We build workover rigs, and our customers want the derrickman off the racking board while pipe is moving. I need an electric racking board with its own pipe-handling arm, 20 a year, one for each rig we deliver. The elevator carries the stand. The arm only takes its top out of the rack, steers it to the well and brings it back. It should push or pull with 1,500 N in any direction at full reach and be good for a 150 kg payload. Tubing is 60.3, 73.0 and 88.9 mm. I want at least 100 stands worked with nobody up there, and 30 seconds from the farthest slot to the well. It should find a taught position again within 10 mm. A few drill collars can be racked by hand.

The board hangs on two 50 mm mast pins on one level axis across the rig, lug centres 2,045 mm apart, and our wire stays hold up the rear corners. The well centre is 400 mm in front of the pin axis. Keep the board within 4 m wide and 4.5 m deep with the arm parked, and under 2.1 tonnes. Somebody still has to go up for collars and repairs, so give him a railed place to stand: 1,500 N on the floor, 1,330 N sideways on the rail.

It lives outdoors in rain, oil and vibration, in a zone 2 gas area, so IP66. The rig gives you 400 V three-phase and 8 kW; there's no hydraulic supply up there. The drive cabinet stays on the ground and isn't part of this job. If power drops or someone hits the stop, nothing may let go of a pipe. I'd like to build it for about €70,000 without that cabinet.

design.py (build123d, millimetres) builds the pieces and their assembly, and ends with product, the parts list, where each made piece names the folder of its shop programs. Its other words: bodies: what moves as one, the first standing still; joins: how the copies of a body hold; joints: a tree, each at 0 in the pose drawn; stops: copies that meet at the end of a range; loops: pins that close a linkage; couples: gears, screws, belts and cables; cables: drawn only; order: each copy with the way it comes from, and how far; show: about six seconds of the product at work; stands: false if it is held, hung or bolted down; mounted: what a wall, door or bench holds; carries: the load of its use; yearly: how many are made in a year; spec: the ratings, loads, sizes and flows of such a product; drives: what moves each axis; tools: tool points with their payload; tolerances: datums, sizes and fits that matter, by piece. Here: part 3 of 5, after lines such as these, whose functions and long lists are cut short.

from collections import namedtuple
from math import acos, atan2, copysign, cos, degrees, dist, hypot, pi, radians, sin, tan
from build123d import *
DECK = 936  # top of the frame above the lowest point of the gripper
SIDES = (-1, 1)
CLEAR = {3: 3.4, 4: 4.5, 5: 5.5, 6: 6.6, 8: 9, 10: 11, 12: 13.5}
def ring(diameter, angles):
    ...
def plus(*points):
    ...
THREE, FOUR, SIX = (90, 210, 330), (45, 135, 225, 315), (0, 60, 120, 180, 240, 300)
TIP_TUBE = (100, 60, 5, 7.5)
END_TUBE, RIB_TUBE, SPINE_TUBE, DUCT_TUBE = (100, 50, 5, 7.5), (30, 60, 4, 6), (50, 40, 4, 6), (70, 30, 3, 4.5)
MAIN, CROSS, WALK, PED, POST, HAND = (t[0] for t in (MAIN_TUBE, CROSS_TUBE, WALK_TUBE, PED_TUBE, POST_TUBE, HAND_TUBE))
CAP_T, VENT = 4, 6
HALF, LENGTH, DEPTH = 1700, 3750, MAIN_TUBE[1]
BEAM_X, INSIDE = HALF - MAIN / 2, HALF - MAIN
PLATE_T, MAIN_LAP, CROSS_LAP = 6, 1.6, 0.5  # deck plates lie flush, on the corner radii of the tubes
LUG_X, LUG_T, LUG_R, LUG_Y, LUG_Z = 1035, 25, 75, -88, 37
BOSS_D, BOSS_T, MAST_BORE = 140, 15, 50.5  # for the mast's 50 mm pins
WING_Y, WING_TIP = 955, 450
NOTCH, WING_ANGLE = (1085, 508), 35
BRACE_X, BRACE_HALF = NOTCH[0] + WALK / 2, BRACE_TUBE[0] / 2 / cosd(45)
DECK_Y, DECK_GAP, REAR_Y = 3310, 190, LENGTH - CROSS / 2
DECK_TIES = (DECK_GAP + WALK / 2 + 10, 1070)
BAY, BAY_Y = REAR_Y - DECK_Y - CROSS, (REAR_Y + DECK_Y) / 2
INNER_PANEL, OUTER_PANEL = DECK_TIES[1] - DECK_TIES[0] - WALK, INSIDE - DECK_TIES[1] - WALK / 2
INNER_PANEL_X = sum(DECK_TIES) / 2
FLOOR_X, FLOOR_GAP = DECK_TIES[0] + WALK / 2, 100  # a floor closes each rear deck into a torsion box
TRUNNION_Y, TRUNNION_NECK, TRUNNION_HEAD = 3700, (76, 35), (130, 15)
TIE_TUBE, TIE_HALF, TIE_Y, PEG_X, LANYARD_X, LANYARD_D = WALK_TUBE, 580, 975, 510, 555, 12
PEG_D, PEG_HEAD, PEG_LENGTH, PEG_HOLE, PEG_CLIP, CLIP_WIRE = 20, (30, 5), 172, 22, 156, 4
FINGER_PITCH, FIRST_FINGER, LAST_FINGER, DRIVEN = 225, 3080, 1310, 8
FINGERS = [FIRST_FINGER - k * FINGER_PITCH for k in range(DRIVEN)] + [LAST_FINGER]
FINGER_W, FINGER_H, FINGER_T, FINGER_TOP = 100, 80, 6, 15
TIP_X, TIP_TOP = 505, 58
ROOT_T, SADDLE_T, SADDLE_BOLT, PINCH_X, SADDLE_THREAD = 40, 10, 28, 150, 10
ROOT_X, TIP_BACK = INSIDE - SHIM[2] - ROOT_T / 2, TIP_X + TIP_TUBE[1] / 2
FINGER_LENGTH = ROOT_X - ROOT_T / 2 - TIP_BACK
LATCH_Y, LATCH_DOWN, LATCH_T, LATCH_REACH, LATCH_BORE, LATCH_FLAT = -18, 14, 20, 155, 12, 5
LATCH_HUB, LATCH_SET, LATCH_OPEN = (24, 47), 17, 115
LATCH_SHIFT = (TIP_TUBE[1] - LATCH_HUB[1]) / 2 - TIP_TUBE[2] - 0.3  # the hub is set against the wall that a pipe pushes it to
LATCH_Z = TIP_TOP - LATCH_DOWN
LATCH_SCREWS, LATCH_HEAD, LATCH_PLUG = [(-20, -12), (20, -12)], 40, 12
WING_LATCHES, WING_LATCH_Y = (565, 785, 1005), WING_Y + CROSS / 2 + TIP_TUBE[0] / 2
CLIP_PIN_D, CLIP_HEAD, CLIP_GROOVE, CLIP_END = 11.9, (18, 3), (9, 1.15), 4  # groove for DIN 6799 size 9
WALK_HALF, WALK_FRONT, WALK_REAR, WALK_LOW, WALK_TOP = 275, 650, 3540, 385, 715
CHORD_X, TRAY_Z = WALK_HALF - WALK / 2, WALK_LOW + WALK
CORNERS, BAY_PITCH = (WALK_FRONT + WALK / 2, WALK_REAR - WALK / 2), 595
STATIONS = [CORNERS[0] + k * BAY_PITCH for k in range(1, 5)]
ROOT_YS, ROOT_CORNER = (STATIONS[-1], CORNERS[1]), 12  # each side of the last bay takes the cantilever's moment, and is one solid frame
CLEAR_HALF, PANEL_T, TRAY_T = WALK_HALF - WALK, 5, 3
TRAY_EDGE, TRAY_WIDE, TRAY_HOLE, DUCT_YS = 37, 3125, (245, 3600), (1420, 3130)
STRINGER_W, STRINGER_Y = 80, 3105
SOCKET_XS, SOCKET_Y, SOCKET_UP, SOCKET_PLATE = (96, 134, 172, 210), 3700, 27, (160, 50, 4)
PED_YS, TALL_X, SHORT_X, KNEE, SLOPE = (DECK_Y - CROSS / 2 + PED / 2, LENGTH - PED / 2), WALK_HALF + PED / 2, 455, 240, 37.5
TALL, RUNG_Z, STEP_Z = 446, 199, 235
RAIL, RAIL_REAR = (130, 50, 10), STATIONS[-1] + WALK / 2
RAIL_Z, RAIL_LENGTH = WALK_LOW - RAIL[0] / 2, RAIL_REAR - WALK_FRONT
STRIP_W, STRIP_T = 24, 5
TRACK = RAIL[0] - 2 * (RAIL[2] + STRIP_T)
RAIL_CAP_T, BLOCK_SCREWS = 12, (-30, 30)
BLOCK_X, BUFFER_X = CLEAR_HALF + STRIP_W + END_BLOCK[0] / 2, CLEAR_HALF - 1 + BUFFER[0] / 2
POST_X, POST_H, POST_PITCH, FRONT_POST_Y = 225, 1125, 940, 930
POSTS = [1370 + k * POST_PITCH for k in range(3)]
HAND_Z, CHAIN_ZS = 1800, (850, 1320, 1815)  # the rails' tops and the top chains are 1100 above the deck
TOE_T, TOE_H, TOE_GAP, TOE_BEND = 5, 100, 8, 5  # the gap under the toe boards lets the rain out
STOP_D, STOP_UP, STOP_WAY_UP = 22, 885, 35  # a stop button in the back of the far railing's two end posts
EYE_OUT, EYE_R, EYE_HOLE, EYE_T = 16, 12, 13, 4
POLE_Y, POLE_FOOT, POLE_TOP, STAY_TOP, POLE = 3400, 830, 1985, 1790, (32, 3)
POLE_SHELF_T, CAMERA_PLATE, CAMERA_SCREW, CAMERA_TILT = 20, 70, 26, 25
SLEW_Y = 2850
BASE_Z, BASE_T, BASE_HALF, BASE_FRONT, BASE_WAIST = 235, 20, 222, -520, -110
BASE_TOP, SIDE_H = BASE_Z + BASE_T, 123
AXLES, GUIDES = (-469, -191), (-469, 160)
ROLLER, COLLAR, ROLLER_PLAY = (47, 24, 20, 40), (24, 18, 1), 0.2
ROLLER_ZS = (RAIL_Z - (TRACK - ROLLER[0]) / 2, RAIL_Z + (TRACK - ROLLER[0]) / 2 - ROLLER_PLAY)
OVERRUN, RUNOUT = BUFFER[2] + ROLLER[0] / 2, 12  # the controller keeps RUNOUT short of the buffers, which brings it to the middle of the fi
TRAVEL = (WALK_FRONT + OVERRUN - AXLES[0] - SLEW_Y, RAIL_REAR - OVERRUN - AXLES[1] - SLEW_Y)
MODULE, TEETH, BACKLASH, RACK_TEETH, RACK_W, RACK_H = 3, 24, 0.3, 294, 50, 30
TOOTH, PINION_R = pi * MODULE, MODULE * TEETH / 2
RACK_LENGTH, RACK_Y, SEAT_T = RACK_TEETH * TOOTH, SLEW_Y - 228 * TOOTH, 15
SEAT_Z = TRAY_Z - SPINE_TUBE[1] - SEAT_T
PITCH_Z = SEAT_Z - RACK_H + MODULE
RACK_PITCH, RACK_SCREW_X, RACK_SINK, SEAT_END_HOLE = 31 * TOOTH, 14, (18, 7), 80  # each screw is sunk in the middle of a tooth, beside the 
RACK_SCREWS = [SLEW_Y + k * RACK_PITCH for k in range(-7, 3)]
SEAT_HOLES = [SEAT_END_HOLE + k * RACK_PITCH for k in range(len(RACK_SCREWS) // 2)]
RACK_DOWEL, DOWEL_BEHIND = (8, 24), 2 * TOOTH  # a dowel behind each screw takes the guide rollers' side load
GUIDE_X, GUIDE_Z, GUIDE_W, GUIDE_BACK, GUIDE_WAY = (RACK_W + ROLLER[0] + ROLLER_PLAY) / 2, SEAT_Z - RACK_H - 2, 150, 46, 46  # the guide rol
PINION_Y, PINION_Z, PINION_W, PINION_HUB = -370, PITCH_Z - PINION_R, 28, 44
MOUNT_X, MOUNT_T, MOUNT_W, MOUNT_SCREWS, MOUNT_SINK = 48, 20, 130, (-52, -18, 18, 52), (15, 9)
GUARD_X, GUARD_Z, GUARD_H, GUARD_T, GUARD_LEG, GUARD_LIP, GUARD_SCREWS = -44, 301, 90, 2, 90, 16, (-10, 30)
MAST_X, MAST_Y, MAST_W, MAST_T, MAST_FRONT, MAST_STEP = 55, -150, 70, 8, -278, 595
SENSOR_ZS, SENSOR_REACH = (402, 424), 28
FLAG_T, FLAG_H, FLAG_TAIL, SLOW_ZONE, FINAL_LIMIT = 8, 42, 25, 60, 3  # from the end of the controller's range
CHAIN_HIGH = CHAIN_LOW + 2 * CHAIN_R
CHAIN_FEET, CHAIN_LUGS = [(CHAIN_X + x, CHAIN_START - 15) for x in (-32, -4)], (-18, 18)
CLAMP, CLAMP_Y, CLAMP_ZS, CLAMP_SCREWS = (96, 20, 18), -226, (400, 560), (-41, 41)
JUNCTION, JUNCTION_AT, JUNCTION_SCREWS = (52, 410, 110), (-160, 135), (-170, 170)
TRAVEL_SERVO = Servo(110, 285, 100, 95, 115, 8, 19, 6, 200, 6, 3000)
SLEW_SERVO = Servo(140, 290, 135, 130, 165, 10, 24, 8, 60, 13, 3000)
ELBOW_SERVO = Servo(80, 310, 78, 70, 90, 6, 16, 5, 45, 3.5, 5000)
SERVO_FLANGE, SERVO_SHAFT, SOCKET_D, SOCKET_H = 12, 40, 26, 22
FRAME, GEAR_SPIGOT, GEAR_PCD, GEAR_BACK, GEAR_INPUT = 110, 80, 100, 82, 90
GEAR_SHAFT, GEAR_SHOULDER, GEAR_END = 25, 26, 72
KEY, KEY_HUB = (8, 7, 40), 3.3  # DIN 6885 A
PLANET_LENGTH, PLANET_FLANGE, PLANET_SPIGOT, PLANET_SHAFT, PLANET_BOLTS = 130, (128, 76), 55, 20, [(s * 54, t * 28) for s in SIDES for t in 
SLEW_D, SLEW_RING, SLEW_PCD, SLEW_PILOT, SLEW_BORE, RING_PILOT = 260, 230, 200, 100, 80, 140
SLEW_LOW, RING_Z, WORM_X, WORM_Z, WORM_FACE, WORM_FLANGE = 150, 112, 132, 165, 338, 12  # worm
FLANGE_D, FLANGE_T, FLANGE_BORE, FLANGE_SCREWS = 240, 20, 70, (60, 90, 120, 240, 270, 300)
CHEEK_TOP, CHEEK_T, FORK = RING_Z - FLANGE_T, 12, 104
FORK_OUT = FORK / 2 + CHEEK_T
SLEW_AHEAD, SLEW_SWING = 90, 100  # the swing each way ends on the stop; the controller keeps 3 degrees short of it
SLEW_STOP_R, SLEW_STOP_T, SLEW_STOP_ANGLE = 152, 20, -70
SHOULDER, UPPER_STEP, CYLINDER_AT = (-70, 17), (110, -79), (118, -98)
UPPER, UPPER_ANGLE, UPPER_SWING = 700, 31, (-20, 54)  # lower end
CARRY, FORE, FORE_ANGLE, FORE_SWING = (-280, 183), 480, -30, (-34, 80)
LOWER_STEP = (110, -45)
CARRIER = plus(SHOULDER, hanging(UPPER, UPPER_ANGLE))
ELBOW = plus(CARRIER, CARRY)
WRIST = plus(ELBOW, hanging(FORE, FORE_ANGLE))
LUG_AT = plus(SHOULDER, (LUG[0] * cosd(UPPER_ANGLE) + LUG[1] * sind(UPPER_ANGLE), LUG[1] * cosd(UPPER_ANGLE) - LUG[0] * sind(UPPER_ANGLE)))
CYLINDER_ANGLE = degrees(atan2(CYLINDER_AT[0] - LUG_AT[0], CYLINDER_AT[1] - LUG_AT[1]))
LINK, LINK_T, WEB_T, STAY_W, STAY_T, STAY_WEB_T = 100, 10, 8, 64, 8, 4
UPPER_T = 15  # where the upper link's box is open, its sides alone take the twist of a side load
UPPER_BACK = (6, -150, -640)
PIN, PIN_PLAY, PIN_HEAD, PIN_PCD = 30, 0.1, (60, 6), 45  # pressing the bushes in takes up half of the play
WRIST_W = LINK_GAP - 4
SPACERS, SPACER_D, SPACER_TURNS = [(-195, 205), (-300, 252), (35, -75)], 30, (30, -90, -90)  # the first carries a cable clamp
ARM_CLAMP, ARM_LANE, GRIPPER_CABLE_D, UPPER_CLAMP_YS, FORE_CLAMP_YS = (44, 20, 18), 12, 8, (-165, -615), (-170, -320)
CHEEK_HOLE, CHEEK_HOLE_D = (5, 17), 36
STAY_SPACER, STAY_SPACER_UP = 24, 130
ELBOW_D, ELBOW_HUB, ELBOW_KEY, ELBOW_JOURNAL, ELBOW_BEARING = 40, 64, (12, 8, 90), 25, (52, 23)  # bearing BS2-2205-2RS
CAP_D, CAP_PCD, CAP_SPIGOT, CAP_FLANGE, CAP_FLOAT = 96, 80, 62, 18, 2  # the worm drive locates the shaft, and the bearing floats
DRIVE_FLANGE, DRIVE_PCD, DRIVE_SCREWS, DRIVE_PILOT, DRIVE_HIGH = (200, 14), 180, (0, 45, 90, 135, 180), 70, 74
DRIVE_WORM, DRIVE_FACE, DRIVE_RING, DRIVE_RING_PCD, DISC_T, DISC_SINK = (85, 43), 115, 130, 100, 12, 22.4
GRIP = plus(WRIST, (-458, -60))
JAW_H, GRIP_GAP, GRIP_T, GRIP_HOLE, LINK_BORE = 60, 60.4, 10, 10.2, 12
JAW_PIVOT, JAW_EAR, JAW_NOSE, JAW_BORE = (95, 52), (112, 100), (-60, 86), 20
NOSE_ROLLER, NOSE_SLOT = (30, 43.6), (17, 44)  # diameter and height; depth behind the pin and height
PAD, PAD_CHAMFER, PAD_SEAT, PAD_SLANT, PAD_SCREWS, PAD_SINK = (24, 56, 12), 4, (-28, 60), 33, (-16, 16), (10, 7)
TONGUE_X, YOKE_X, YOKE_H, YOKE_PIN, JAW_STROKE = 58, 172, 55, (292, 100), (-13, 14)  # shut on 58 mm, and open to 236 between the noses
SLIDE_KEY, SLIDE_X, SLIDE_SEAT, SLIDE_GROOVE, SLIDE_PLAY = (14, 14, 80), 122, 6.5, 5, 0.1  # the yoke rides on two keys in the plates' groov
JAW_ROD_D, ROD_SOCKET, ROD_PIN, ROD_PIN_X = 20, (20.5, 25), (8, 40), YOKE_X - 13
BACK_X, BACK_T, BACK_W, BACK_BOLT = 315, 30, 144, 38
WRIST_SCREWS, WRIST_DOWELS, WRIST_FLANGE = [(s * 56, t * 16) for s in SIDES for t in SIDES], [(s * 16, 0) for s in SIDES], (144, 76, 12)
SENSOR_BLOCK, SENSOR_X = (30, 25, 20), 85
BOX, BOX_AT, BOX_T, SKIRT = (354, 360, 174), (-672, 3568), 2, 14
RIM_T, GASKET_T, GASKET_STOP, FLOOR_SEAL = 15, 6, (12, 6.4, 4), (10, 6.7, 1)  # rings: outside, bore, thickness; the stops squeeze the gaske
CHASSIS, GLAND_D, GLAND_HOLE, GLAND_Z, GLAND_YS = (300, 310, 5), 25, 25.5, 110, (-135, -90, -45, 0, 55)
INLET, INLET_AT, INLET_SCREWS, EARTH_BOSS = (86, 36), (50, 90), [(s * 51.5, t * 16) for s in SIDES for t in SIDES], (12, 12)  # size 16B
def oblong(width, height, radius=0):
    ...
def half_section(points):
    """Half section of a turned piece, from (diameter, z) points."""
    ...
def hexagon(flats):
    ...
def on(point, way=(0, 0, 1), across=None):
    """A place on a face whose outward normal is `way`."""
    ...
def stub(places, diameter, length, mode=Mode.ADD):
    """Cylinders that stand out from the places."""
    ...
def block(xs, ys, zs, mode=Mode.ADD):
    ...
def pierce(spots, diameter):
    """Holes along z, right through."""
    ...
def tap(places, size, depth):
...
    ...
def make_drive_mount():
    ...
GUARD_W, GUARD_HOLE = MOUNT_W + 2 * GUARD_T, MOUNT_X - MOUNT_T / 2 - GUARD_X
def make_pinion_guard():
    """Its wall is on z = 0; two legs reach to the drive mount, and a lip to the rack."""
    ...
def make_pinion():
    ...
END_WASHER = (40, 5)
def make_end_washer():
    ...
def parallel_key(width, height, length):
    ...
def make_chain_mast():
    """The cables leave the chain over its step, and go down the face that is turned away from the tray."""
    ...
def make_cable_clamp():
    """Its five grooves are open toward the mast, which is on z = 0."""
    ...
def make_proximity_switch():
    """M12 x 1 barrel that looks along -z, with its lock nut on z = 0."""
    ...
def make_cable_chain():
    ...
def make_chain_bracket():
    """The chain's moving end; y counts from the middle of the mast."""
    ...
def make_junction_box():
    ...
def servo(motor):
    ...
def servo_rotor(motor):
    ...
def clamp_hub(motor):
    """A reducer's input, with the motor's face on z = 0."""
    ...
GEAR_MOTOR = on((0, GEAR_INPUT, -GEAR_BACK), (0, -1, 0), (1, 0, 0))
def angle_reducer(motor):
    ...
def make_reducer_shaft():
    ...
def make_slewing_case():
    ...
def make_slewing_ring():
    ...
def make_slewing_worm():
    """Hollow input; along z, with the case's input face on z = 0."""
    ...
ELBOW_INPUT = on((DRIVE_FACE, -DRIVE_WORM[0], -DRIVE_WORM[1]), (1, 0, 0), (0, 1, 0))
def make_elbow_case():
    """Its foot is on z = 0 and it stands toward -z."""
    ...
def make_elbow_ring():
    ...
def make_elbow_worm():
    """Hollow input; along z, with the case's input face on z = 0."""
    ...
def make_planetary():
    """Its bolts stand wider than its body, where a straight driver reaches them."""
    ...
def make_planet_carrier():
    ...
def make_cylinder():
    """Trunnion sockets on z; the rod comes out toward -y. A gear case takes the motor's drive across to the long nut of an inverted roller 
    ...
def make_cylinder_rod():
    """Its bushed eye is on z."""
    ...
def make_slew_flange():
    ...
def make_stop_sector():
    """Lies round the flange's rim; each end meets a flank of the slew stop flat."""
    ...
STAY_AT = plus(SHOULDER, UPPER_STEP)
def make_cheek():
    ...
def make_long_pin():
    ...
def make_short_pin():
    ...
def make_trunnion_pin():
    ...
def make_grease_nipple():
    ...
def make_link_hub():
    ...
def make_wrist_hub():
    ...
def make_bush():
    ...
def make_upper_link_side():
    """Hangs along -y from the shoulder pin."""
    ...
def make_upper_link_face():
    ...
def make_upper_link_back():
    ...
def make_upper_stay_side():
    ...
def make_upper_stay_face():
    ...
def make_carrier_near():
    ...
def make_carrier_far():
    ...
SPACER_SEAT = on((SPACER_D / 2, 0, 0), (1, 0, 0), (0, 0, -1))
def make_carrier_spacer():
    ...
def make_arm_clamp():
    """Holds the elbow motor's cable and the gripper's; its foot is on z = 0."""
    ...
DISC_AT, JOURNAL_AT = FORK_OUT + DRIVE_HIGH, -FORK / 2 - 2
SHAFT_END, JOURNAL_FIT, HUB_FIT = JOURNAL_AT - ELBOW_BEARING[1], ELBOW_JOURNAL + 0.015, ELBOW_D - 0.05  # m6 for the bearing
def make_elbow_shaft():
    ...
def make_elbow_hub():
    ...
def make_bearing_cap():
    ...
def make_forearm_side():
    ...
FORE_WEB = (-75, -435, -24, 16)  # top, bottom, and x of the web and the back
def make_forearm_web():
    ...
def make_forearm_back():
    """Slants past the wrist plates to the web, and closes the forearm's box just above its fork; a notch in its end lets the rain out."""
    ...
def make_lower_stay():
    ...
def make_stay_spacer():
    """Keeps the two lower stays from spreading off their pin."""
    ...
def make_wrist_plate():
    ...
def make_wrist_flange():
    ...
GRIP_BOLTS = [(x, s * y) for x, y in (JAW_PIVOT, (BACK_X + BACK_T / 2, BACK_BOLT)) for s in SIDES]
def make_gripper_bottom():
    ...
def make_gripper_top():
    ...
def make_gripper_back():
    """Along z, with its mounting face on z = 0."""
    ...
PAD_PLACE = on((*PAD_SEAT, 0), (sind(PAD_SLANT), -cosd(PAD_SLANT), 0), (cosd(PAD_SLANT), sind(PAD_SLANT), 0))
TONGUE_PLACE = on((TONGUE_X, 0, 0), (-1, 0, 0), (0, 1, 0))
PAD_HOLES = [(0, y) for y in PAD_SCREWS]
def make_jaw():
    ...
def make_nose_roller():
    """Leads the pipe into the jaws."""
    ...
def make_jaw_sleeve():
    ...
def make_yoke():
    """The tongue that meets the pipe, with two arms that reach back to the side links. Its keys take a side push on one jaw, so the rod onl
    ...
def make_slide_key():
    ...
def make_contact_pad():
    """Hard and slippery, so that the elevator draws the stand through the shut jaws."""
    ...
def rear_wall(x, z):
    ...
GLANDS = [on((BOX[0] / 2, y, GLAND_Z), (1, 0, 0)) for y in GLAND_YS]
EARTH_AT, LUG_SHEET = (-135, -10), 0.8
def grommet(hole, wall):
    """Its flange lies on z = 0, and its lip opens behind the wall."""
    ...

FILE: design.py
def make_earth_boss():
    with BuildPart() as piece:
        stub([Pos()], *EARTH_BOSS)
        tap([Pos(0, 0, EARTH_BOSS[1])], 4, 6)
    return piece.part


def make_stop_button():
    with BuildPart() as piece:
        revolve(half_section([(0, -25), (20, -25), (20, -10), (STOP_D, -10), (STOP_D, 0), (25, 0), (25, 6), (16, 6), (16, 12), (32, 14), (32, 19), (22, 23), (0, 23)]), Axis.Z)
    return piece.part


def make_motor_socket():
    with BuildPart() as piece:
        extrude(hexagon(30), 6)
        revolve(half_section([(0, -25), (18, -25), (18, -10), (GLAND_D, -10), (GLAND_D, 0), (23, 0), (23, 26), (19, 26), (19, 12), (0, 12)]), Axis.Z)
    return piece.part


def make_inlet():
    with BuildPart() as piece:
        extrude(oblong(113, 43, 4), 4)
        extrude(oblong(93, 43, 4), 28)
        extrude(oblong(INLET[0] - 2, INLET[1] - 2, 2), -20)
        extrude(Pos(0, 0, 28) * oblong(INLET[0], INLET[1], 2), -14, mode=Mode.SUBTRACT)
        pierce(INLET_SCREWS, CLEAR[4])
    return piece.part


# ---- Standard parts

SOCKET_HEAD = {3: (5.5, 2.5), 4: (7, 3), 5: (8.5, 4), 6: (10, 5), 8: (13, 6), 10: (16, 8), 12: (18, 10)}
HEX_HEAD = {8: (13, 5.3), 10: (16, 6.4), 12: (18, 7.5)}


def cap_screw(size, length):
    """ISO 4762"""
    head, key = SOCKET_HEAD[size]
    with BuildPart() as piece:
        revolve(half_section([(0, -length), (size, -length), (size, 0), (head, 0), (head, size), (0, size)]), Axis.Z)
        extrude(Pos(0, 0, size) * hexagon(key), -0.55 * size, mode=Mode.SUBTRACT)
    return piece.part


def hex_bolt(size, length):
    """ISO 4017"""
    with BuildPart() as piece:
        extrude(hexagon(HEX_HEAD[size][0]), HEX_HEAD[size][1])
        stub([Pos(0, 0, -length)], size, length)
    return piece.part


def button_screw():
    """ISO 7380 M6 x 12"""
    with BuildPart() as piece:
        revolve(half_section([(0, -12), (6, -12), (6, 0), (10.5, 0), (10.5, 0.5), (9.5, 1.3), (4.6, 3.3), (0, 3.3)]), Axis.Z)
    return piece.part


def sunk_screw(size, length):
    """ISO 10642"""
    head = 2.24 * size
    with BuildPart() as piece:
        revolve(half_section([(0, -length), (size, -length), (size, (size - head) / 2), (head, 0), (0, 0)]), Axis.Z)
        extrude(hexagon(SOCKET_HEAD[size - 2][1]), -0.4 * size, mode=Mode.SUBTRACT)
    return piece.part


def set_screw(size, length):
    """ISO 4026"""
    with BuildPart() as piece:
        revolve(half_section([(0, -length), (size - 1.2, -length), (size, 0.6 - length), (size, 0), (0, 0)]), Axis.Z)
        extrude(hexagon(size / 2), -0.39 * length, mode=Mode.SUBTRACT)
    return piece.part


def nut(size, flats, height, collar=0):
    """ISO 4032, or ISO 10511 with its nylon collar"""
    with BuildPart() as piece:
        extrude(hexagon(flats), height)
        if collar:
            stub([Pos(0, 0, height)], flats - 1, collar)
        pierce([(0, 0)], size)
    return piece.part


def make_e_clip():
    """DIN 6799 size 9"""
    with BuildPart() as piece:
        stub([Pos()], 18.5, 1.1)
        pierce([(0, 0)], CLIP_GROOVE[0])
        block((0, 10), (-3.8, 3.8), (0, 1.1), Mode.SUBTRACT)
    return piece.part


def dowel(diameter, length):
    """ISO 2338"""
    with BuildPart() as piece:
        revolve(half_section([(0, 0), (diameter - 1.6, 0), (diameter, 0.8), (diameter, length - 0.8), (diameter - 1.6, length), (0, length)]), Axis.Z)
    return piece.part


# ---- Places

UP, DOWN, RIGHT, LEFT, AFT, FWD = (0, 0, 1), (0, 0, -1), (1, 0, 0), (-1, 0, 0), (0, 1, 0), (0, -1, 0)


def at(x, y, z, way=UP, across=None):
    return on((x, y, DECK + z), way, across or (RIGHT if way in (UP, DOWN) else None))


def laid(side, x, y, z, heading=0):
    """Lying flat; the near side's copy is the far side's, turned over."""
    return at(0, 0, z, (0, 0, side), (side, 0, 0)) * Pos(x, y) * Rot(0, 0, heading)


def stood(side, x, y, z, heading=0):
    """In a plane across the walkway."""
    return at(0, y, 0, (0, -side, 0), (side, 0, 0)) * Pos(x, z) * Rot(0, 0, heading)


def run(x, y, z, way, vent=DOWN):
    """A tube that starts here, with its vent toward `vent`."""
    return at(x, y, z, tuple(Vector(way).cross(Vector(vent))), way)


def upright(x, y, z):
    """A plate that stands along the walkway."""
    return at(x, y, z, RIGHT, AFT)


def arm(point, y=0, angle=0):
    """In the arm's plane, with z toward the front, swung forward by `angle`."""
    return at(point[0], SLEW_Y + y, point[1], FWD, RIGHT) * Rot(0, 0, -angle)


def around(place, spots, z=0):
    return [place * Pos(x, y, z) for x, y in spots]


OVER, BACK = Rot(180, 0, 0), Rot(0, 180, 0)
CARRIAGE = at(0, SLEW_Y, 0)
BANKS = [(s, y) for s in SIDES for y in FINGERS]
POWERED = [(s * TIP_X, y) for s in SIDES for y in FINGERS[:DRIVEN]]
GRAVITY = [(s * TIP_X, LAST_FINGER) for s in SIDES] + [(s * x, WING_LATCH_Y) for s in SIDES for x in WING_LATCHES]
LATCHES = [upright(x - copysign(LATCH_SHIFT, x), y + LATCH_Y, LATCH_Z) for x, y in POWERED + GRAVITY]
LATCH_DRIVES = [at(s * TIP_BACK, y + LATCH_Y, LATCH_Z, (-s, 0, 0), (0, -s, 0)) for s in SIDES for y in FINGERS[:DRIVEN]]
LATCH_PINS = [at(x - copysign(TIP_TUBE[1] / 2, x), y + LATCH_Y, LATCH_Z, (copysign(1, x), 0, 0), DOWN) for x, y in GRAVITY]  # their heads face the corridor
PED_FRAMES = [(s, y) for s in SIDES for y in PED_YS]
RAILING = [(s * POST_X, y) for s in SIDES for y in POSTS]
STOP_POSTS = [(POST_X, POSTS[0]), (POST_X, POSTS[-1])]
RIBS = [(ROOT_YS[0], WALK_TOP)] + [(y, WALK_TOP - PANEL_T) for y in (*STATIONS[:-1], FRONT_POST_Y, *POSTS)]
TRAY_TOP, DUCT_X = TRAY_Z + TRAY_T, TRAY_EDGE - DUCT_TUBE[0] / 2
MOTOR_SOCKETS = [at(x, SOCKET_Y, TRAY_TOP + SOCKET_UP, AFT) for x in SOCKET_XS]
SPANS = [(s * POST_X, y, z) for s in SIDES for y in POSTS[:2] for z in CHAIN_ZS[:2]]
BOWS = [(s, z) for s in SIDES for z in CHAIN_ZS]
RAIL_ENDS = [(s, y, out) for s in SIDES for y, out in ((WALK_FRONT, -1), (RAIL_REAR, 1))]
ROLLERS = [at(s * BASE_HALF, SLEW_Y + y, z, (s, 0, 0), AFT) for s in SIDES for y in AXLES for z in ROLLER_ZS]
GUIDE_ROLLERS = [at(s * GUIDE_X, SLEW_Y + y, GUIDE_Z, UP, AFT) for s in SIDES for y in GUIDES]
GUARD_AT = upright(GUARD_X, SLEW_Y + PINION_Y, GUARD_Z)
CLAMPS = [upright(MAST_X + MAST_T, SLEW_Y + CLAMP_Y, z) for z in CLAMP_ZS]
TRAVEL_GEAR = at(MOUNT_X, SLEW_Y + PINION_Y, PINION_Z, LEFT, UP)
PINION_AT = TRAVEL_GEAR * Rot(0, 0, degrees((0.5 - (SLEW_Y + PINION_Y - RACK_Y) / TOOTH % 1) * TOOTH / PINION_R))
WORM_AT = at(WORM_X, SLEW_Y + WORM_FACE, WORM_Z, AFT, UP)
SLEW_GEAR = at(WORM_X, SLEW_Y + WORM_FACE, WORM_Z, FWD, UP)
ELBOW_DRIVE = arm(ELBOW, FORK_OUT)
PLANET_AT = ELBOW_DRIVE * ELBOW_INPUT
SERVOS = [TRAVEL_GEAR * GEAR_MOTOR * Rot(0, 0, 90), SLEW_GEAR * GEAR_MOTOR, PLANET_AT * Pos(0, 0, PLANET_LENGTH) * OVER]
SERVO_SIZES, SERVO_NAMES = (TRAVEL_SERVO, SLEW_SERVO, ELBOW_SERVO), ("Servo", "Slew servo", "Elbow servo")
SERVO_SCREWS = [[p * OVER for p in around(place, ring(size.bolt_circle, FOUR), -SERVO_FLANGE)] for place, size in zip(SERVOS, SERVO_SIZES)]
FLANGE_BOLTS = around(SLEW_GEAR, ring(GEAR_PCD, FOUR), WORM_FLANGE) + around(PLANET_AT, PLANET_BOLTS, WORM_FLANGE)
GEAR_KEY = on((GEAR_SHAFT / 2 - 4, 0, GEAR_END - 3 - KEY[2] / 2), RIGHT, UP)
ELBOW_AXLE = at(ELBOW[0], SLEW_Y, ELBOW[1], AFT, RIGHT)
UPPER_AT, UPPER_STAY = arm(SHOULDER, 0, UPPER_ANGLE), arm(STAY_AT, 0, UPPER_ANGLE)
STAY_FOOT, LOWER_TOP, LOWER_FOOT = plus(CARRIER, UPPER_STEP), plus(ELBOW, LOWER_STEP), plus(WRIST, LOWER_STEP)
FORE_AT, LOWER_STAY = arm(ELBOW, 0, FORE_ANGLE), arm(LOWER_TOP, 0, FORE_ANGLE)
SPACER_PLACES = [arm(plus(CARRIER, spot), 0, -turn) for spot, turn in zip(SPACERS, SPACER_TURNS)]
ARM_CLAMPS = [*[UPPER_AT * on((UPPER_BACK[0] - WEB_T / 2, y, 0), LEFT, DOWN) for y in UPPER_CLAMP_YS], SPACER_PLACES[0] * SPACER_SEAT,
              *[FORE_AT * on((FORE_WEB[3] + WEB_T / 2, y, 0), RIGHT, DOWN) for y in FORE_CLAMP_YS]]
HUBS, WRIST_HUBS = [SHOULDER, CARRIER, STAY_AT, STAY_FOOT, LOWER_TOP], [WRIST, LOWER_FOOT]
LONG_PINS = [arm(p, FORK_OUT) * BACK if p == STAY_AT else arm(p, -FORK_OUT) for p in HUBS]
SHORT_PINS = [arm(LUG_AT, -LINK / 2, UPPER_ANGLE)] + [arm(p, LINK / 2, FORE_ANGLE) * BACK for p in WRIST_HUBS]
TRUNNION_PINS = [arm(CYLINDER_AT, -FORK_OUT), arm(CYLINDER_AT, FORK_OUT) * BACK]
GRIPPER = at(GRIP[0], SLEW_Y, GRIP[1])
JAWS, GRIP_OUT = [GRIPPER * OVER, GRIPPER], GRIP_GAP / 2 + GRIP_T
GRIP_FACE = GRIPPER * on((BACK_X + BACK_T, 0, 0), RIGHT, AFT)
LINK_PINS = [GRIPPER * on((x, s * JAW_EAR[1], GRIP_OUT), DOWN, LEFT) for s in SIDES for x in (JAW_EAR[0], YOKE_PIN[0])]
PADS = [jaw * PAD_PLACE for jaw in JAWS] + [GRIPPER * TONGUE_PLACE]
NOSES = [(JAW_NOSE[0], s * JAW_NOSE[1]) for s in SIDES]
NOSE_PINS = [GRIPPER * on((*nose, JAW_H / 2), DOWN, LEFT) for nose in NOSES]
SENSOR_AT = GRIPPER * on((SENSOR_X, 0, GRIP_OUT + SENSOR_BLOCK[1] / 2), RIGHT, AFT)
CASE = at(*BOX_AT, FLOOR_SEAL[2])
LID_Z = BOX[2] + GASKET_STOP[2]
FLOOR = CASE * Pos(0, 0, BOX_T + CHASSIS[2])
CAMERA_AT = at(-POST_X, POLE_Y, POLE_TOP + PLATE_T)
WALL_GLANDS, INLET_PLACE = [CASE * place for place in GLANDS], CASE * rear_wall(*INLET_AT)
# Earth bosses: inside the box, under its lid, outside it, on the deck and on the carriage
BOSSES = [CASE * on((BOX_T - BOX[0] / 2, 20, 50), RIGHT, AFT), CASE * on((-140, 40, LID_Z), DOWN, RIGHT), CASE * on((BOX[0] / 2, 20, 50), RIGHT, AFT),
          at(-420, 3620, 0), CARRIAGE * Pos(JUNCTION_AT[0], 270, BASE_TOP)]
EARTHS = [FLOOR * Pos(*EARTH_AT)] + [boss * Pos(0, 0, EARTH_BOSS[1]) for boss in BOSSES]
TERMINALS, SUPPLY, RELAY, BUS_NODE = (-80, (90, 70, 60)), (-12, (39, 124, 117)), (21, (22.5, 100, 115)), (80, (90, 90, 70))  # place on the rail, size


def times(shape, places):
    return [shape.moved(place) for place in places]


if __name__ == "__main__":
    assembly = Compound(children=[
        *times(make_side_beam(), [laid(s, BEAM_X, MAIN / 2, -DEPTH / 2, 90) for s in SIDES]),  # Side beam
        *times(make_side_cap(), [stood(s, BEAM_X, LENGTH - CAP_T / 2, -DEPTH / 2) for s in SIDES]),  # Side cap
        *times(make_front_beam(), [laid(s, BEAM_X, MAIN / 2, -DEPTH / 2, 180) for s in SIDES]),  # Front beam
        *times(make_mast_lug(), [upright(s * (LUG_X - LUG_T / 2), LUG_Y, LUG_Z) for s in SIDES]),  # Mast lug
        *times(make_lug_boss(), [upright(s * (LUG_X - LUG_T / 2) + t * (LUG_T + BOSS_T) / 2, LUG_Y, LUG_Z) for s in SIDES for t in SIDES]),  # Lug boss
        *times(make_wing_beam(), [laid(s, WING_TIP, WING_Y, -DEPTH / 2) for s in SIDES]),  # Wing beam
        *times(make_beam_cap(), [upright(s * (x - CAP_T / 2), y, -DEPTH / 2) for x, y in ((WING_TIP, WING_Y), (DECK_GAP, DECK_Y)) for s in SIDES]),  # Beam cap
        *times(make_wing_stringer(), [laid(s, NOTCH[0], MAIN, -WALK / 2, 90) for s in SIDES]),  # Wing stringer
        *times(make_wing_edge(), [laid(s, *NOTCH, -WALK / 2, 180 - WING_ANGLE) for s in SIDES]),  # Wing edge
        *times(make_wing_brace(), [laid(s, BRACE_X, MAIN + BRACE_HALF, -WALK / 2, 45) for s in SIDES]),  # Wing brace
        *times(make_wing_plate(), [laid(s, 0, 0, -PLATE_T / 2) for s in SIDES]),  # Wing plate
        *times(make_corner_plate(), [laid(s, 0, 0, -PLATE_T / 2) for s in SIDES]),  # Corner plate
        run(-INSIDE, REAR_Y, -DEPTH / 2, RIGHT) * make_rear_beam(),  # Rear beam-1
        *times(make_deck_beam(), [run(s * DECK_GAP, DECK_Y, -DEPTH / 2, (s, 0, 0)) for s in SIDES]),  # Deck beam
        *times(make_deck_tie(), [run(s * DECK_TIES[1], DECK_Y + CROSS / 2, -WALK / 2, AFT) for s in SIDES]),  # Deck tie
        *times(make_deck_end(), [run(s * DECK_TIES[0], DECK_Y + CROSS / 2, -DEPTH / 2, AFT) for s in SIDES]),  # Deck end
        *times(make_deck_floor(), [laid(s, FLOOR_X, BAY_Y, PLATE_T / 2 - DEPTH) for s in SIDES]),  # Deck floor
        *times(make_outer_deck(), [laid(s, INSIDE - (OUTER_PANEL - MAIN_LAP) / 2, BAY_Y, -PLATE_T / 2) for s in SIDES]),  # Outer deck
        *times(make_inner_deck(), [laid(s, INNER_PANEL_X, BAY_Y, -PLATE_T / 2) for s in SIDES]),  # Inner deck
        *times(make_stay_trunnion(), [at(s * HALF, TRUNNION_Y, -DEPTH / 2, (s, 0, 0)) for s in SIDES]),  # Stay trunnion
        at(-TIE_HALF, TIE_Y, WALK / 2) * make_tie_bar(),  # Tie bar-1
        *times(make_tie_peg(), [at(s * PEG_X, TIE_Y, WALK) for s in SIDES]),  # Tie peg

        *times(make_tie_clip(), [at(s * PEG_X, TIE_Y, WALK - PEG_CLIP) for s in SIDES]),  # Tie clip
        *times(make_finger(), [upright(s * (TIP_BACK + FINGER_LENGTH / 2), y, FINGER_TOP) for s, y in BANKS]),  # Finger
        *times(make_finger_root(), [at(s * ROOT_X, y, -DEPTH / 2) for s, y in BANKS]),  # Finger root
        *times(make_root_spigot(), [at(s * (ROOT_X - ROOT_T / 2), y, -DEPTH / 2, (s, 0, 0)) for s, y in BANKS]),  # Root spigot
        *times(make_root_shim(), [at(s * (ROOT_X + ROOT_T / 2), y, -DEPTH / 2, (s, 0, 0), AFT) for s, y in BANKS]),  # Root shim
        *times(make_saddle(), [stood(s, ROOT_X, y, -DEPTH / 2) for s, y in BANKS]),  # Saddle
        *times(hex_bolt(SADDLE_THREAD, 120), [at(s * ROOT_X, y + t * SADDLE_BOLT, SADDLE_UNDER - DEPTH / 2, DOWN) for s, y in BANKS for t in SIDES]),  # Saddle bolt
        *times(hex_bolt(SADDLE_THREAD, 20), [at(s * (ROOT_X + PINCH_X), y, -DEPTH - 20, DOWN) for s, y in BANKS]),  # Pinch bolt
        *times(make_latch_post(), [run(x, y, -DEPTH, UP, AFT) for x, y in POWERED + GRAVITY]),  # Latch post
        *times(make_latch(), LATCHES),  # Latch
        *times(make_latch_hub(), [p * Pos(0, 0, -LATCH_HUB[1] / 2) for p in LATCHES]),  # Latch hub
        *times(set_screw(6, 6), [p * on((0, 6 + (LATCH_FLAT if k < len(POWERED) else CLIP_PIN_D / 2), LATCH_SET), AFT) for k, p in enumerate(LATCHES)]),  # Latch set screw
        *times(make_latch_gear_head(), LATCH_DRIVES),  # Latch gear head
        *times(make_latch_motor(), LATCH_DRIVES),  # Latch motor
        *times(make_latch_shaft(), LATCH_DRIVES),  # Latch shaft
        *times(cap_screw(5, 45), [p * OVER for drive in LATCH_DRIVES for p in around(drive, LATCH_SCREWS, -LATCH_HEAD)]),  # Latch screw
        *times(make_latch_pin(), LATCH_PINS),  # Latch pin
        *times(make_e_clip(), [p * Pos(0, 0, LATCH_GRIP) for p in LATCH_PINS] + [p * Pos(0, 0, LINK_GRIP) for p in LINK_PINS]
               + [p * Pos(0, 0, LATCH_GRIP) for p in NOSE_PINS]),  # E-clip
        *times(make_tall_post(), [run(s * TALL_X, y, 0, UP, AFT) for s, y in PED_FRAMES]),  # Tall post
        *times(make_pedestal_cap(), [at(s * TALL_X, y, TALL + CAP_T / 2) for s, y in PED_FRAMES]),  # Pedestal cap
        *times(make_short_post(), [stood(s, SHORT_X, y, 0, 90) for s, y in PED_FRAMES]),  # Short post
        *times(make_sloping_brace(), [stood(s, SHORT_X, y, KNEE, 90 + SLOPE) for s, y in PED_FRAMES]),  # Sloping brace
        *times(make_pedestal_rung(), [run(s * (TALL_X + PED / 2), y, RUNG_Z, (s, 0, 0)) for s, y in PED_FRAMES]),  # Pedestal rung
        run(-WALK_HALF, PED_YS[1], TRAY_Z - PED / 2, RIGHT) * make_pedestal_tie(),  # Pedestal tie-1
        *times(make_step_bar(), [laid(s, x, PED_YS[0] + PED / 2, STEP_Z, 90) for s in SIDES for x in (TALL_X, (TALL_X + SHORT_X) / 2, SHORT_X)]),  # Step bar
        *times(make_chord(), [run(s * CHORD_X, WALK_FRONT + WALK, z, AFT, (-s, 0, 0)) for z in (WALK_LOW + WALK / 2, WALK_TOP - WALK / 2) for s in SIDES]),  # Chord
        *times(make_corner_post(), [run(s * CHORD_X, CORNERS[0], WALK_LOW, UP, (-s, 0, 0)) for s in SIDES]),  # Corner post
        *times(make_root_frame(), [upright(s * CHORD_X, sum(ROOT_YS) / 2, (WALK_LOW + WALK_TOP) / 2) for s in SIDES]),  # Root frame
        *times(make_root_tie(), [run(s * WALK / 2, y, WALK_LOW + WALK / 2, (s, 0, 0)) for s in SIDES for y in (PED_YS[0], CORNERS[1])]),  # Root tie
        *times(make_walkway_cap(), [at(s * CHORD_X, CORNERS[0], WALK_TOP - CAP_T / 2) for s in SIDES]
               + [stood(1, 0, y, WALK_LOW + WALK / 2) for y in (WALK_FRONT + CAP_T / 2, WALK_REAR - CAP_T / 2)]),  # Walkway cap
        *times(make_walkway_post(), [run(x, y, TRAY_Z, UP, AFT) for x, y in [(s * CHORD_X, y) for s in SIDES for y in STATIONS[:-1]] + [(0, CORNERS[0])]]),  # Walkway post
        *times(make_walkway_tie(), [run(-CLEAR_HALF, y, WALK_TOP - WALK / 2, RIGHT) for y in CORNERS]),  # Walkway tie
        *times(make_deck_rib(), [run(-CLEAR_HALF, y, z - RIB_TUBE[0] / 2, RIGHT) for y, z in RIBS]),  # Deck rib
        *times(make_half_tie(), [run(-CLEAR_HALF, y, WALK_LOW + WALK / 2, RIGHT) for y in STATIONS]),  # Half tie
        run(0, WALK_FRONT + CAP_T, TRAY_Z - SPINE_TUBE[1] / 2, AFT, RIGHT) * make_centre_beam(),  # Centre beam-1
        *times(make_tail_stringer(), [at(s * (CLEAR_HALF - STRINGER_W / 2), STRINGER_Y, WALK_LOW + WALK / 2, UP, AFT) for s in SIDES]),  # Tail stringer
        at(0, sum(FRONT_PANEL) / 2, WALK_TOP - PANEL_T / 2) * make_front_panel(),  # Front panel-1
        at(0, sum(REAR_PANEL) / 2, WALK_TOP - PANEL_T / 2) * make_rear_panel(),  # Rear panel-1
        at(0, 0, TRAY_Z) * make_cable_tray(),  # Cable tray-1
        at(DUCT_X, DUCT_YS[0], TRAY_TOP + DUCT_TUBE[1] / 2, UP, AFT) * make_cable_duct(),  # Cable duct-1
        stood(1, SOCKET_X, SOCKET_Y, TRAY_TOP) * make_socket_plate(),  # Socket plate-1
        *times(make_motor_socket(), MOTOR_SOCKETS),  # Motor socket
        *times(make_rail(), [at(s * WALK_HALF, y, RAIL_Z, (-s, 0, 0), (0, s, 0)) for s, y in zip(SIDES, (RAIL_REAR, WALK_FRONT))]),  # Rail
        *times(make_track_strip(), [at(s * (CLEAR_HALF + STRIP_W / 2), WALK_FRONT + RAIL_LENGTH / 2, RAIL_Z + t * (TRACK / 2 + STRIP_T), (0, 0, -t), AFT) for s in SIDES for t in SIDES]),  # Track strip
        *times(make_end_block(), [at(s * BLOCK_X, y, RAIL_Z, (0, out, 0), RIGHT) for s, y, out in RAIL_ENDS]),  # End block
        *times(make_rail_cap(), [stood(s, CHORD_X, y + out * RAIL_CAP_T / 2, RAIL_Z) for s, y, out in RAIL_ENDS]),  # Rail cap
        *times(hex_bolt(10, 30), [at(s * BLOCK_X, y + out * RAIL_CAP_T, RAIL_Z + z, (0, out, 0)) for s, y, out in RAIL_ENDS for z in BLOCK_SCREWS]),  # End block bolt
        *times(make_rail_buffer(), [at(s * BUFFER_X, y, RAIL_Z, (0, -out, 0), RIGHT) for s, y, out in RAIL_ENDS]),  # Rail buffer
        *times(make_rack_seat(), [at(0, y - SEAT_END_HOLE, SEAT_Z, DOWN, AFT) for y in RACK_SCREWS[::len(SEAT_HOLES)]]),  # Rack seat
        at(0, RACK_Y, PITCH_Z, DOWN, AFT) * make_rack(),  # Rack-1
        *times(sunk_screw(8, 35), [at(RACK_SCREW_X, y, SEAT_Z - RACK_H + RACK_SINK[1], DOWN) for y in RACK_SCREWS]),  # Rack bolt
        *times(dowel(*RACK_DOWEL), [at(RACK_SCREW_X, y + DOWEL_BEHIND, SEAT_Z - RACK_DOWEL[1] / 2) for y in RACK_SCREWS]),  # Rack dowel
        *times(make_limit_flag(), [at((WALK + FLAG_T) / 2, SLEW_Y + MAST_Y + end - s * RUNOUT, sum(SENSOR_ZS) / 2, (-s, 0, 0), (0, -s, 0)) for s, end in zip(SIDES, TRAVEL)]),  # Limit flag
        *times(make_railing_post(), [run(x, y, WALK_TOP, UP, AFT) for x, y in RAILING if (x, y) not in STOP_POSTS]),  # Railing post
        *times(make_stop_post(), [run(x, y, WALK_TOP, UP, RIGHT) for x, y in STOP_POSTS]),  # Stop post
        run(0, FRONT_POST_Y, WALK_TOP, UP, AFT) * make_railing_post(),  # Front post-1
        *times(make_post_cap(), [at(x, y, WALK_TOP + POST_H - CAP_T / 2) for x, y in RAILING + [(0, FRONT_POST_Y)]]),  # Post cap
        *times(make_hand_rail(), [run(s * POST_X, y + POST / 2, HAND_Z, AFT) for s in SIDES for y in POSTS[:2]]),  # Hand rail
        *times(make_toe_board(), [laid(s, 0, 0, WALK_TOP + TOE_GAP + TOE_H / 2) for s in SIDES]),  # Toe board
        *times(make_chain_eye(), [at(x, y + POST / 2, z, UP, AFT) for x, y, z in SPANS] + [at(x, y + POST_PITCH - POST / 2, z, UP, FWD) for x, y, z in SPANS]
               + [at(s * POST / 2, FRONT_POST_Y, z, UP, (s, 0, 0)) for s, z in BOWS] + [at(s * POST_X, POSTS[0] - POST / 2, z, UP, FWD) for s, z in BOWS]),  # Chain eye
        *times(make_side_chain(), [at(x, y + POST / 2 + EYE_OUT, z, UP, AFT) for x, y, z in SPANS]),  # Side chain
        *times(make_bow_chain(), [laid(s, *BOW_FROM, z, degrees(atan2(BOW_TO[1] - BOW_FROM[1], BOW_TO[0] - BOW_FROM[0]))) for s, z in BOWS]),  # Bow chain
        at(-POST_X, POSTS[-1] + POST / 2, POLE_FOOT - POLE_SHELF_T / 2) * make_pole_shelf(),  # Pole shelf-1
        at(-POST_X, POLE_Y, POLE_FOOT) * make_camera_pole(),  # Camera pole-1
        run(-POST_X, POLE_Y - (POLE[0] + HAND) / 2, POLE_FOOT, UP, RIGHT) * make_pole_stay(),  # Pole stay-1
        CAMERA_AT * Pos(0, 0, -PLATE_T / 2) * make_camera_plate(),  # Camera plate-1
        CAMERA_AT * make_camera(),  # Camera-1
        *times(cap_screw(5, 10), around(CAMERA_AT, [(s * CAMERA_SCREW, 0) for s in SIDES], 4)),  # Camera screw
        at(0, 0, 0) * make_cable_chain(),  # Cable chain-1
        at(0, SLEW_Y + MAST_Y, CHAIN_HIGH) * make_chain_bracket(),  # Chain bracket-1
        *times(cap_screw(6, 12), [at(x, y, TRAY_Z, DOWN) for x, y in CHAIN_FEET]),  # Chain foot screw
        *times(cap_screw(8, 20), [at(MAST_X + MAST_T, SLEW_Y + MAST_Y + y, CHAIN_HIGH, RIGHT) for y in CHAIN_LUGS]),  # Chain head screw
        CARRIAGE * Pos(0, 0, BASE_Z + BASE_T / 2) * make_carriage_plate(),  # Carriage plate-1
        *times(make_carriage_side(), [upright(s * (BASE_HALF - BASE_T / 2), SLEW_Y, BASE_TOP) for s in SIDES]),  # Carriage side
        *times(make_guide_post(), around(CARRIAGE, [(0, y - GUIDE_BACK) for y in GUIDES], BASE_TOP)),  # Guide post
        *times(make_guide_lug(), around(CARRIAGE, [(0, y) for y in GUIDES], GUIDE_Z - BASE_T / 2)),  # Guide lug
        CARRIAGE * Rot(0, 0, SLEW_STOP_ANGLE) * on((SLEW_STOP_R, 0, 0), RIGHT, AFT) * make_slew_stop(),  # Slew stop-1
        upright(MAST_X + MAST_T / 2, SLEW_Y, 0) * make_chain_mast(),  # Chain mast-1
        *times(make_cable_clamp(), CLAMPS),  # Cable clamp
        *times(cap_screw(5, 25), [clamp * Pos(x, 0, CLAMP[2]) for clamp in CLAMPS for x in CLAMP_SCREWS] + [clamp * Pos(0, 0, ARM_CLAMP[2]) for clamp in ARM_CLAMPS]),  # Clamp screw
        *times(make_proximity_switch(), [upright(MAST_X + MAST_T, SLEW_Y + MAST_Y, z) for z in SENSOR_ZS]),  # Limit switch
        *times(roller_stud(*ROLLER, *COLLAR), ROLLERS),  # Roller stud
        *times(roller_tread(*ROLLER), ROLLERS),  # Roller
        *times(nut(20, 30, 18), [p * Pos(0, 0, -BASE_T) * OVER for p in ROLLERS]),  # Roller nut
        *times(roller_stud(*ROLLER, *COLLAR), GUIDE_ROLLERS),  # Guide stud
        *times(roller_tread(*ROLLER), GUIDE_ROLLERS),  # Guide roller
        *times(nut(20, 30, 18), [p * Pos(0, 0, -BASE_T) * OVER for p in GUIDE_ROLLERS]),  # Guide nut
        CARRIAGE * Pos(*JUNCTION_AT, BASE_Z) * make_junction_box(),  # Junction box-1
        *times(cap_screw(8, 35), around(CARRIAGE * Pos(*JUNCTION_AT), [(0, y) for y in JUNCTION_SCREWS], BASE_TOP)),  # Junction screw
        TRAVEL_GEAR * Rot(0, 0, -90) * make_drive_mount(),  # Drive mount-1
        *times(cap_screw(10, 35), [at(MOUNT_X - MOUNT_T / 2, SLEW_Y + PINION_Y + y, BASE_Z, DOWN) for y in MOUNT_SCREWS]),  # Mount screw
        TRAVEL_GEAR * angle_reducer(TRAVEL_SERVO),  # Travel reducer-1
        PINION_AT * make_reducer_shaft(),  # Travel reducer shaft-1
        SERVOS[0] * clamp_hub(TRAVEL_SERVO),  # Travel reducer hub-1
        *times(cap_screw(8, 25), around(TRAVEL_GEAR, ring(GEAR_PCD, FOUR), MOUNT_T - MOUNT_SINK[1])),  # Reducer screw
        PINION_AT * Pos(0, 0, GEAR_SHOULDER) * make_pinion(),  # Pinion-1
        PINION_AT * Pos(0, 0, GEAR_END) * make_end_washer(),  # End washer-1
        PINION_AT * Pos(0, 0, GEAR_END + END_WASHER[1]) * cap_screw(10, 25),  # Pinion screw-1
        GUARD_AT * make_pinion_guard(),  # Pinion guard-1
        *times(cap_screw(5, 10), [GUARD_AT * on((s * GUARD_W / 2, up, GUARD_HOLE), (s, 0, 0)) for s in SIDES for up in GUARD_SCREWS]),  # Guard screw
        *times(parallel_key(*KEY), [PINION_AT * GEAR_KEY, SLEW_GEAR * GEAR_KEY]),  # Key
        SERVOS[0] * servo(TRAVEL_SERVO),  # Servo-1
        SERVOS[0] * servo_rotor(TRAVEL_SERVO),  # Servo rotor-1
        *times(cap_screw(TRAVEL_SERVO.screw, 25), SERVO_SCREWS[0]),  # Servo screw
        CARRIAGE * make_slewing_case(),  # Slewing case-1
        CARRIAGE * make_slewing_ring(),  # Slewing ring-1
        WORM_AT * make_slewing_worm(),  # Slewing worm-1
        *times(cap_screw(12, 40), around(CARRIAGE, ring(SLEW_PCD, SIX), BASE_TOP) + [p * OVER for p in around(CARRIAGE, ring(SLEW_PCD, FLANGE_SCREWS), CHEEK_TOP)]),  # Slew screw
        *times(hex_bolt(8, 25), FLANGE_BOLTS),  # Flange bolt
        SLEW_GEAR * angle_reducer(SLEW_SERVO),  # Slew reducer-1
        SLEW_GEAR * make_reducer_shaft(),  # Slew reducer shaft-1
        SERVOS[1] * clamp_hub(SLEW_SERVO),  # Slew reducer hub-1
        SERVOS[1] * servo(SLEW_SERVO),  # Slew servo-1
        SERVOS[1] * servo_rotor(SLEW_SERVO),  # Slew servo rotor-1
        *times(cap_screw(SLEW_SERVO.screw, 25), SERVO_SCREWS[1]),  # Slew servo screw
        CARRIAGE * Pos(0, 0, CHEEK_TOP) * make_slew_flange(),  # Slew flange-1
        CARRIAGE * Pos(0, 0, CHEEK_TOP) * Rot(0, 0, SLEW_STOP_ANGLE + 180 - SLEW_AHEAD) * make_stop_sector(),  # Stop sector-1
        *times(make_cheek(), [arm((0, 0), s * (FORK + CHEEK_T) / 2) for s in SIDES]),  # Cheek
        arm(CHEEK_HOLE, FORK_OUT) * BACK * grommet(CHEEK_HOLE_D, CHEEK_T),  # Cheek grommet-1
        *times(make_upper_link_side(), [UPPER_AT * Pos(0, 0, -s * (LINK - UPPER_T) / 2) for s in SIDES]),  # Upper link side
        UPPER_AT * make_upper_link_face(),  # Upper link face-1
        UPPER_AT * Pos(UPPER_BACK[0], sum(UPPER_BACK[1:]) / 2) * Rot(0, 90, 0) * make_upper_link_back(),  # Upper link back-1
        *times(make_upper_stay_side(), [UPPER_STAY * Pos(0, 0, -s * (STAY_W - STAY_T) / 2) for s in SIDES]),  # Upper stay side
        UPPER_STAY * make_upper_stay_face(),  # Upper stay face-1
        *times(make_link_hub(), [arm(p, LINK / 2) for p in HUBS]),  # Link hub
        *times(make_wrist_hub(), [arm(p, WRIST_W / 2) for p in WRIST_HUBS]),  # Wrist hub
        *times(make_bush(), [at(x, SLEW_Y + s * w / 2, z, (0, s, 0)) for w, hubs in ((LINK, HUBS), (WRIST_W, WRIST_HUBS)) for x, z in hubs for s in SIDES]),  # Bush
        *times(make_long_pin(), LONG_PINS),  # Long pin
        *times(make_short_pin(), SHORT_PINS),  # Short pin
        *times(make_trunnion_pin(), TRUNNION_PINS),  # Trunnion pin
        *times(cap_screw(6, 16), [p for pin in LONG_PINS + SHORT_PINS + TRUNNION_PINS for p in around(pin, ring(PIN_PCD, THREE), PIN_HEAD[1])]),  # Pin screw
        *times(make_grease_nipple(), [pin * Pos(0, 0, PIN_HEAD[1]) for pin in LONG_PINS + SHORT_PINS]),  # Grease nipple
        arm(CYLINDER_AT, 0, CYLINDER_ANGLE) * make_cylinder(),  # Cylinder-1
        arm(LUG_AT, 0, CYLINDER_ANGLE) * make_cylinder_rod(),  # Cylinder rod-1
        arm(CARRIER, -(FORK + CHEEK_T) / 2) * make_carrier_near(),  # Carrier near-1
        arm(CARRIER, (FORK + CHEEK_T) / 2) * make_carrier_far(),  # Carrier far-1
        *times(make_carrier_spacer(), SPACER_PLACES),  # Carrier spacer
        ELBOW_DRIVE * make_elbow_case(),  # Elbow case-1
        ELBOW_DRIVE * make_elbow_ring(),  # Elbow ring-1
        PLANET_AT * make_elbow_worm(),  # Elbow worm-1
        *times(cap_screw(10, 25), [p * OVER for p in around(ELBOW_DRIVE, ring(DRIVE_PCD, DRIVE_SCREWS), -DRIVE_FLANGE[1])]),  # Elbow screw
        *times(sunk_screw(10, 25), around(ELBOW_AXLE, ring(DRIVE_RING_PCD, SIX), DISC_AT + DISC_T)),  # Disc screw
        PLANET_AT * make_planetary(),  # Elbow reducer-1
        PLANET_AT * make_planet_carrier(),  # Elbow reducer shaft-1
        SERVOS[2] * clamp_hub(ELBOW_SERVO),  # Elbow reducer hub-1
        SERVOS[2] * servo(ELBOW_SERVO),  # Elbow servo-1
        SERVOS[2] * servo_rotor(ELBOW_SERVO),  # Elbow servo rotor-1
        *times(cap_screw(ELBOW_SERVO.screw, 25), SERVO_SCREWS[2]),  # Elbow servo screw
        ELBOW_AXLE * make_elbow_shaft(),  # Elbow shaft-1
        *times(parallel_key(*ELBOW_KEY), [ELBOW_AXLE * on((s * (ELBOW_D / 2 - 5), 0, 0), (s, 0, 0), UP) for s in SIDES]),  # Elbow key
        ELBOW_AXLE * Pos(0, 0, -LINK / 2) * make_elbow_hub(),  # Elbow hub-1
        ELBOW_AXLE * on((0, HUB_FIT / 2 + 10, 0), AFT) * set_screw(8, 10),  # Hub set screw-1
        ELBOW_AXLE * Pos(0, 0, SHAFT_END) * washer(33.6, ELBOW_JOURNAL, ELBOW_BEARING[1]),  # Elbow bearing inner-1
        ELBOW_AXLE * Pos(0, 0, SHAFT_END) * washer(ELBOW_BEARING[0], 33.7, ELBOW_BEARING[1]),  # Elbow bearing outer-1
        arm(ELBOW, -FORK_OUT) * make_bearing_cap(),  # Bearing cap-1
        *times(cap_screw(6, 30), around(arm(ELBOW, -FORK_OUT), ring(CAP_PCD, FOUR), CAP_FLANGE + 2)),  # Cap screw
        *times(make_forearm_side(), [FORE_AT * Pos(0, 0, -s * (LINK - LINK_T) / 2) for s in SIDES]),  # Forearm side
        FORE_AT * Pos(FORE_WEB[2], sum(FORE_WEB[:2]) / 2) * Rot(0, 90, 0) * make_forearm_web(),  # Forearm web-1
        FORE_AT * make_forearm_back(),  # Forearm back-1
        *times(make_arm_clamp(), ARM_CLAMPS),  # Arm clamp
        *times(make_lower_stay(), [LOWER_STAY * Pos(0, 0, -s * (LINK - LINK_T) / 2) for s in SIDES]),  # Lower stay
        LOWER_STAY * Pos(0, STAY_SPACER_UP - FORE) * make_stay_spacer(),  # Stay spacer-1
        *times(make_wrist_plate(), [arm(WRIST, s * (WRIST_W - LINK_T) / 2) for s in SIDES]),  # Wrist plate
        GRIP_FACE * Pos(0, 0, WRIST_FLANGE[2] / 2) * make_wrist_flange(),  # Wrist flange-1
        *times(cap_screw(12, 35), around(GRIP_FACE, WRIST_SCREWS, WRIST_FLANGE[2])),  # Wrist screw
        *times(dowel(8, 24), around(GRIP_FACE, WRIST_DOWELS, -WRIST_FLANGE[2])),  # Wrist dowel

        GRIP_FACE * make_gripper_back(),  # Gripper back-1
        GRIPPER * Pos(0, 0, GRIP_T / 2 - GRIP_OUT) * make_gripper_bottom(),  # Gripper bottom-1
        GRIPPER * Pos(0, 0, GRIP_OUT - GRIP_T / 2) * OVER * make_gripper_top(),  # Gripper top-1
        *times(hex_bolt(10, 100), around(GRIPPER, GRIP_BOLTS, GRIP_OUT)),  # Gripper bolt
        *times(nut(10, 16, 8.4, 3), [p * OVER for p in around(GRIPPER, GRIP_BOLTS, -GRIP_OUT)]),  # Gripper nut
        *times(make_jaw_sleeve(), around(GRIPPER, GRIP_BOLTS[:2], -GRIP_GAP / 2)),  # Jaw sleeve
        *times(make_jaw(), JAWS),  # Jaw
        *times(make_nose_roller(), around(GRIPPER, NOSES, -NOSE_ROLLER[1] / 2)),  # Nose roller
        *times(make_latch_pin(), NOSE_PINS),  # Nose pin
        GRIPPER * make_yoke(),  # Yoke-1
        *times(make_slide_key(), [GRIPPER * on((SLIDE_X, 0, s * (YOKE_H / 2 - SLIDE_SEAT)), (0, 0, s), RIGHT) for s in SIDES]),  # Slide key
        GRIPPER * Pos(ROD_PIN_X, 0, -ROD_PIN[1] / 2) * dowel(*ROD_PIN),  # Rod pin-1
        *times(make_contact_pad(), PADS),  # Contact pad
        *times(cap_screw(5, 14), [p for pad in PADS for p in around(pad, PAD_HOLES, PAD[2] - PAD_SINK[1])]),  # Pad screw
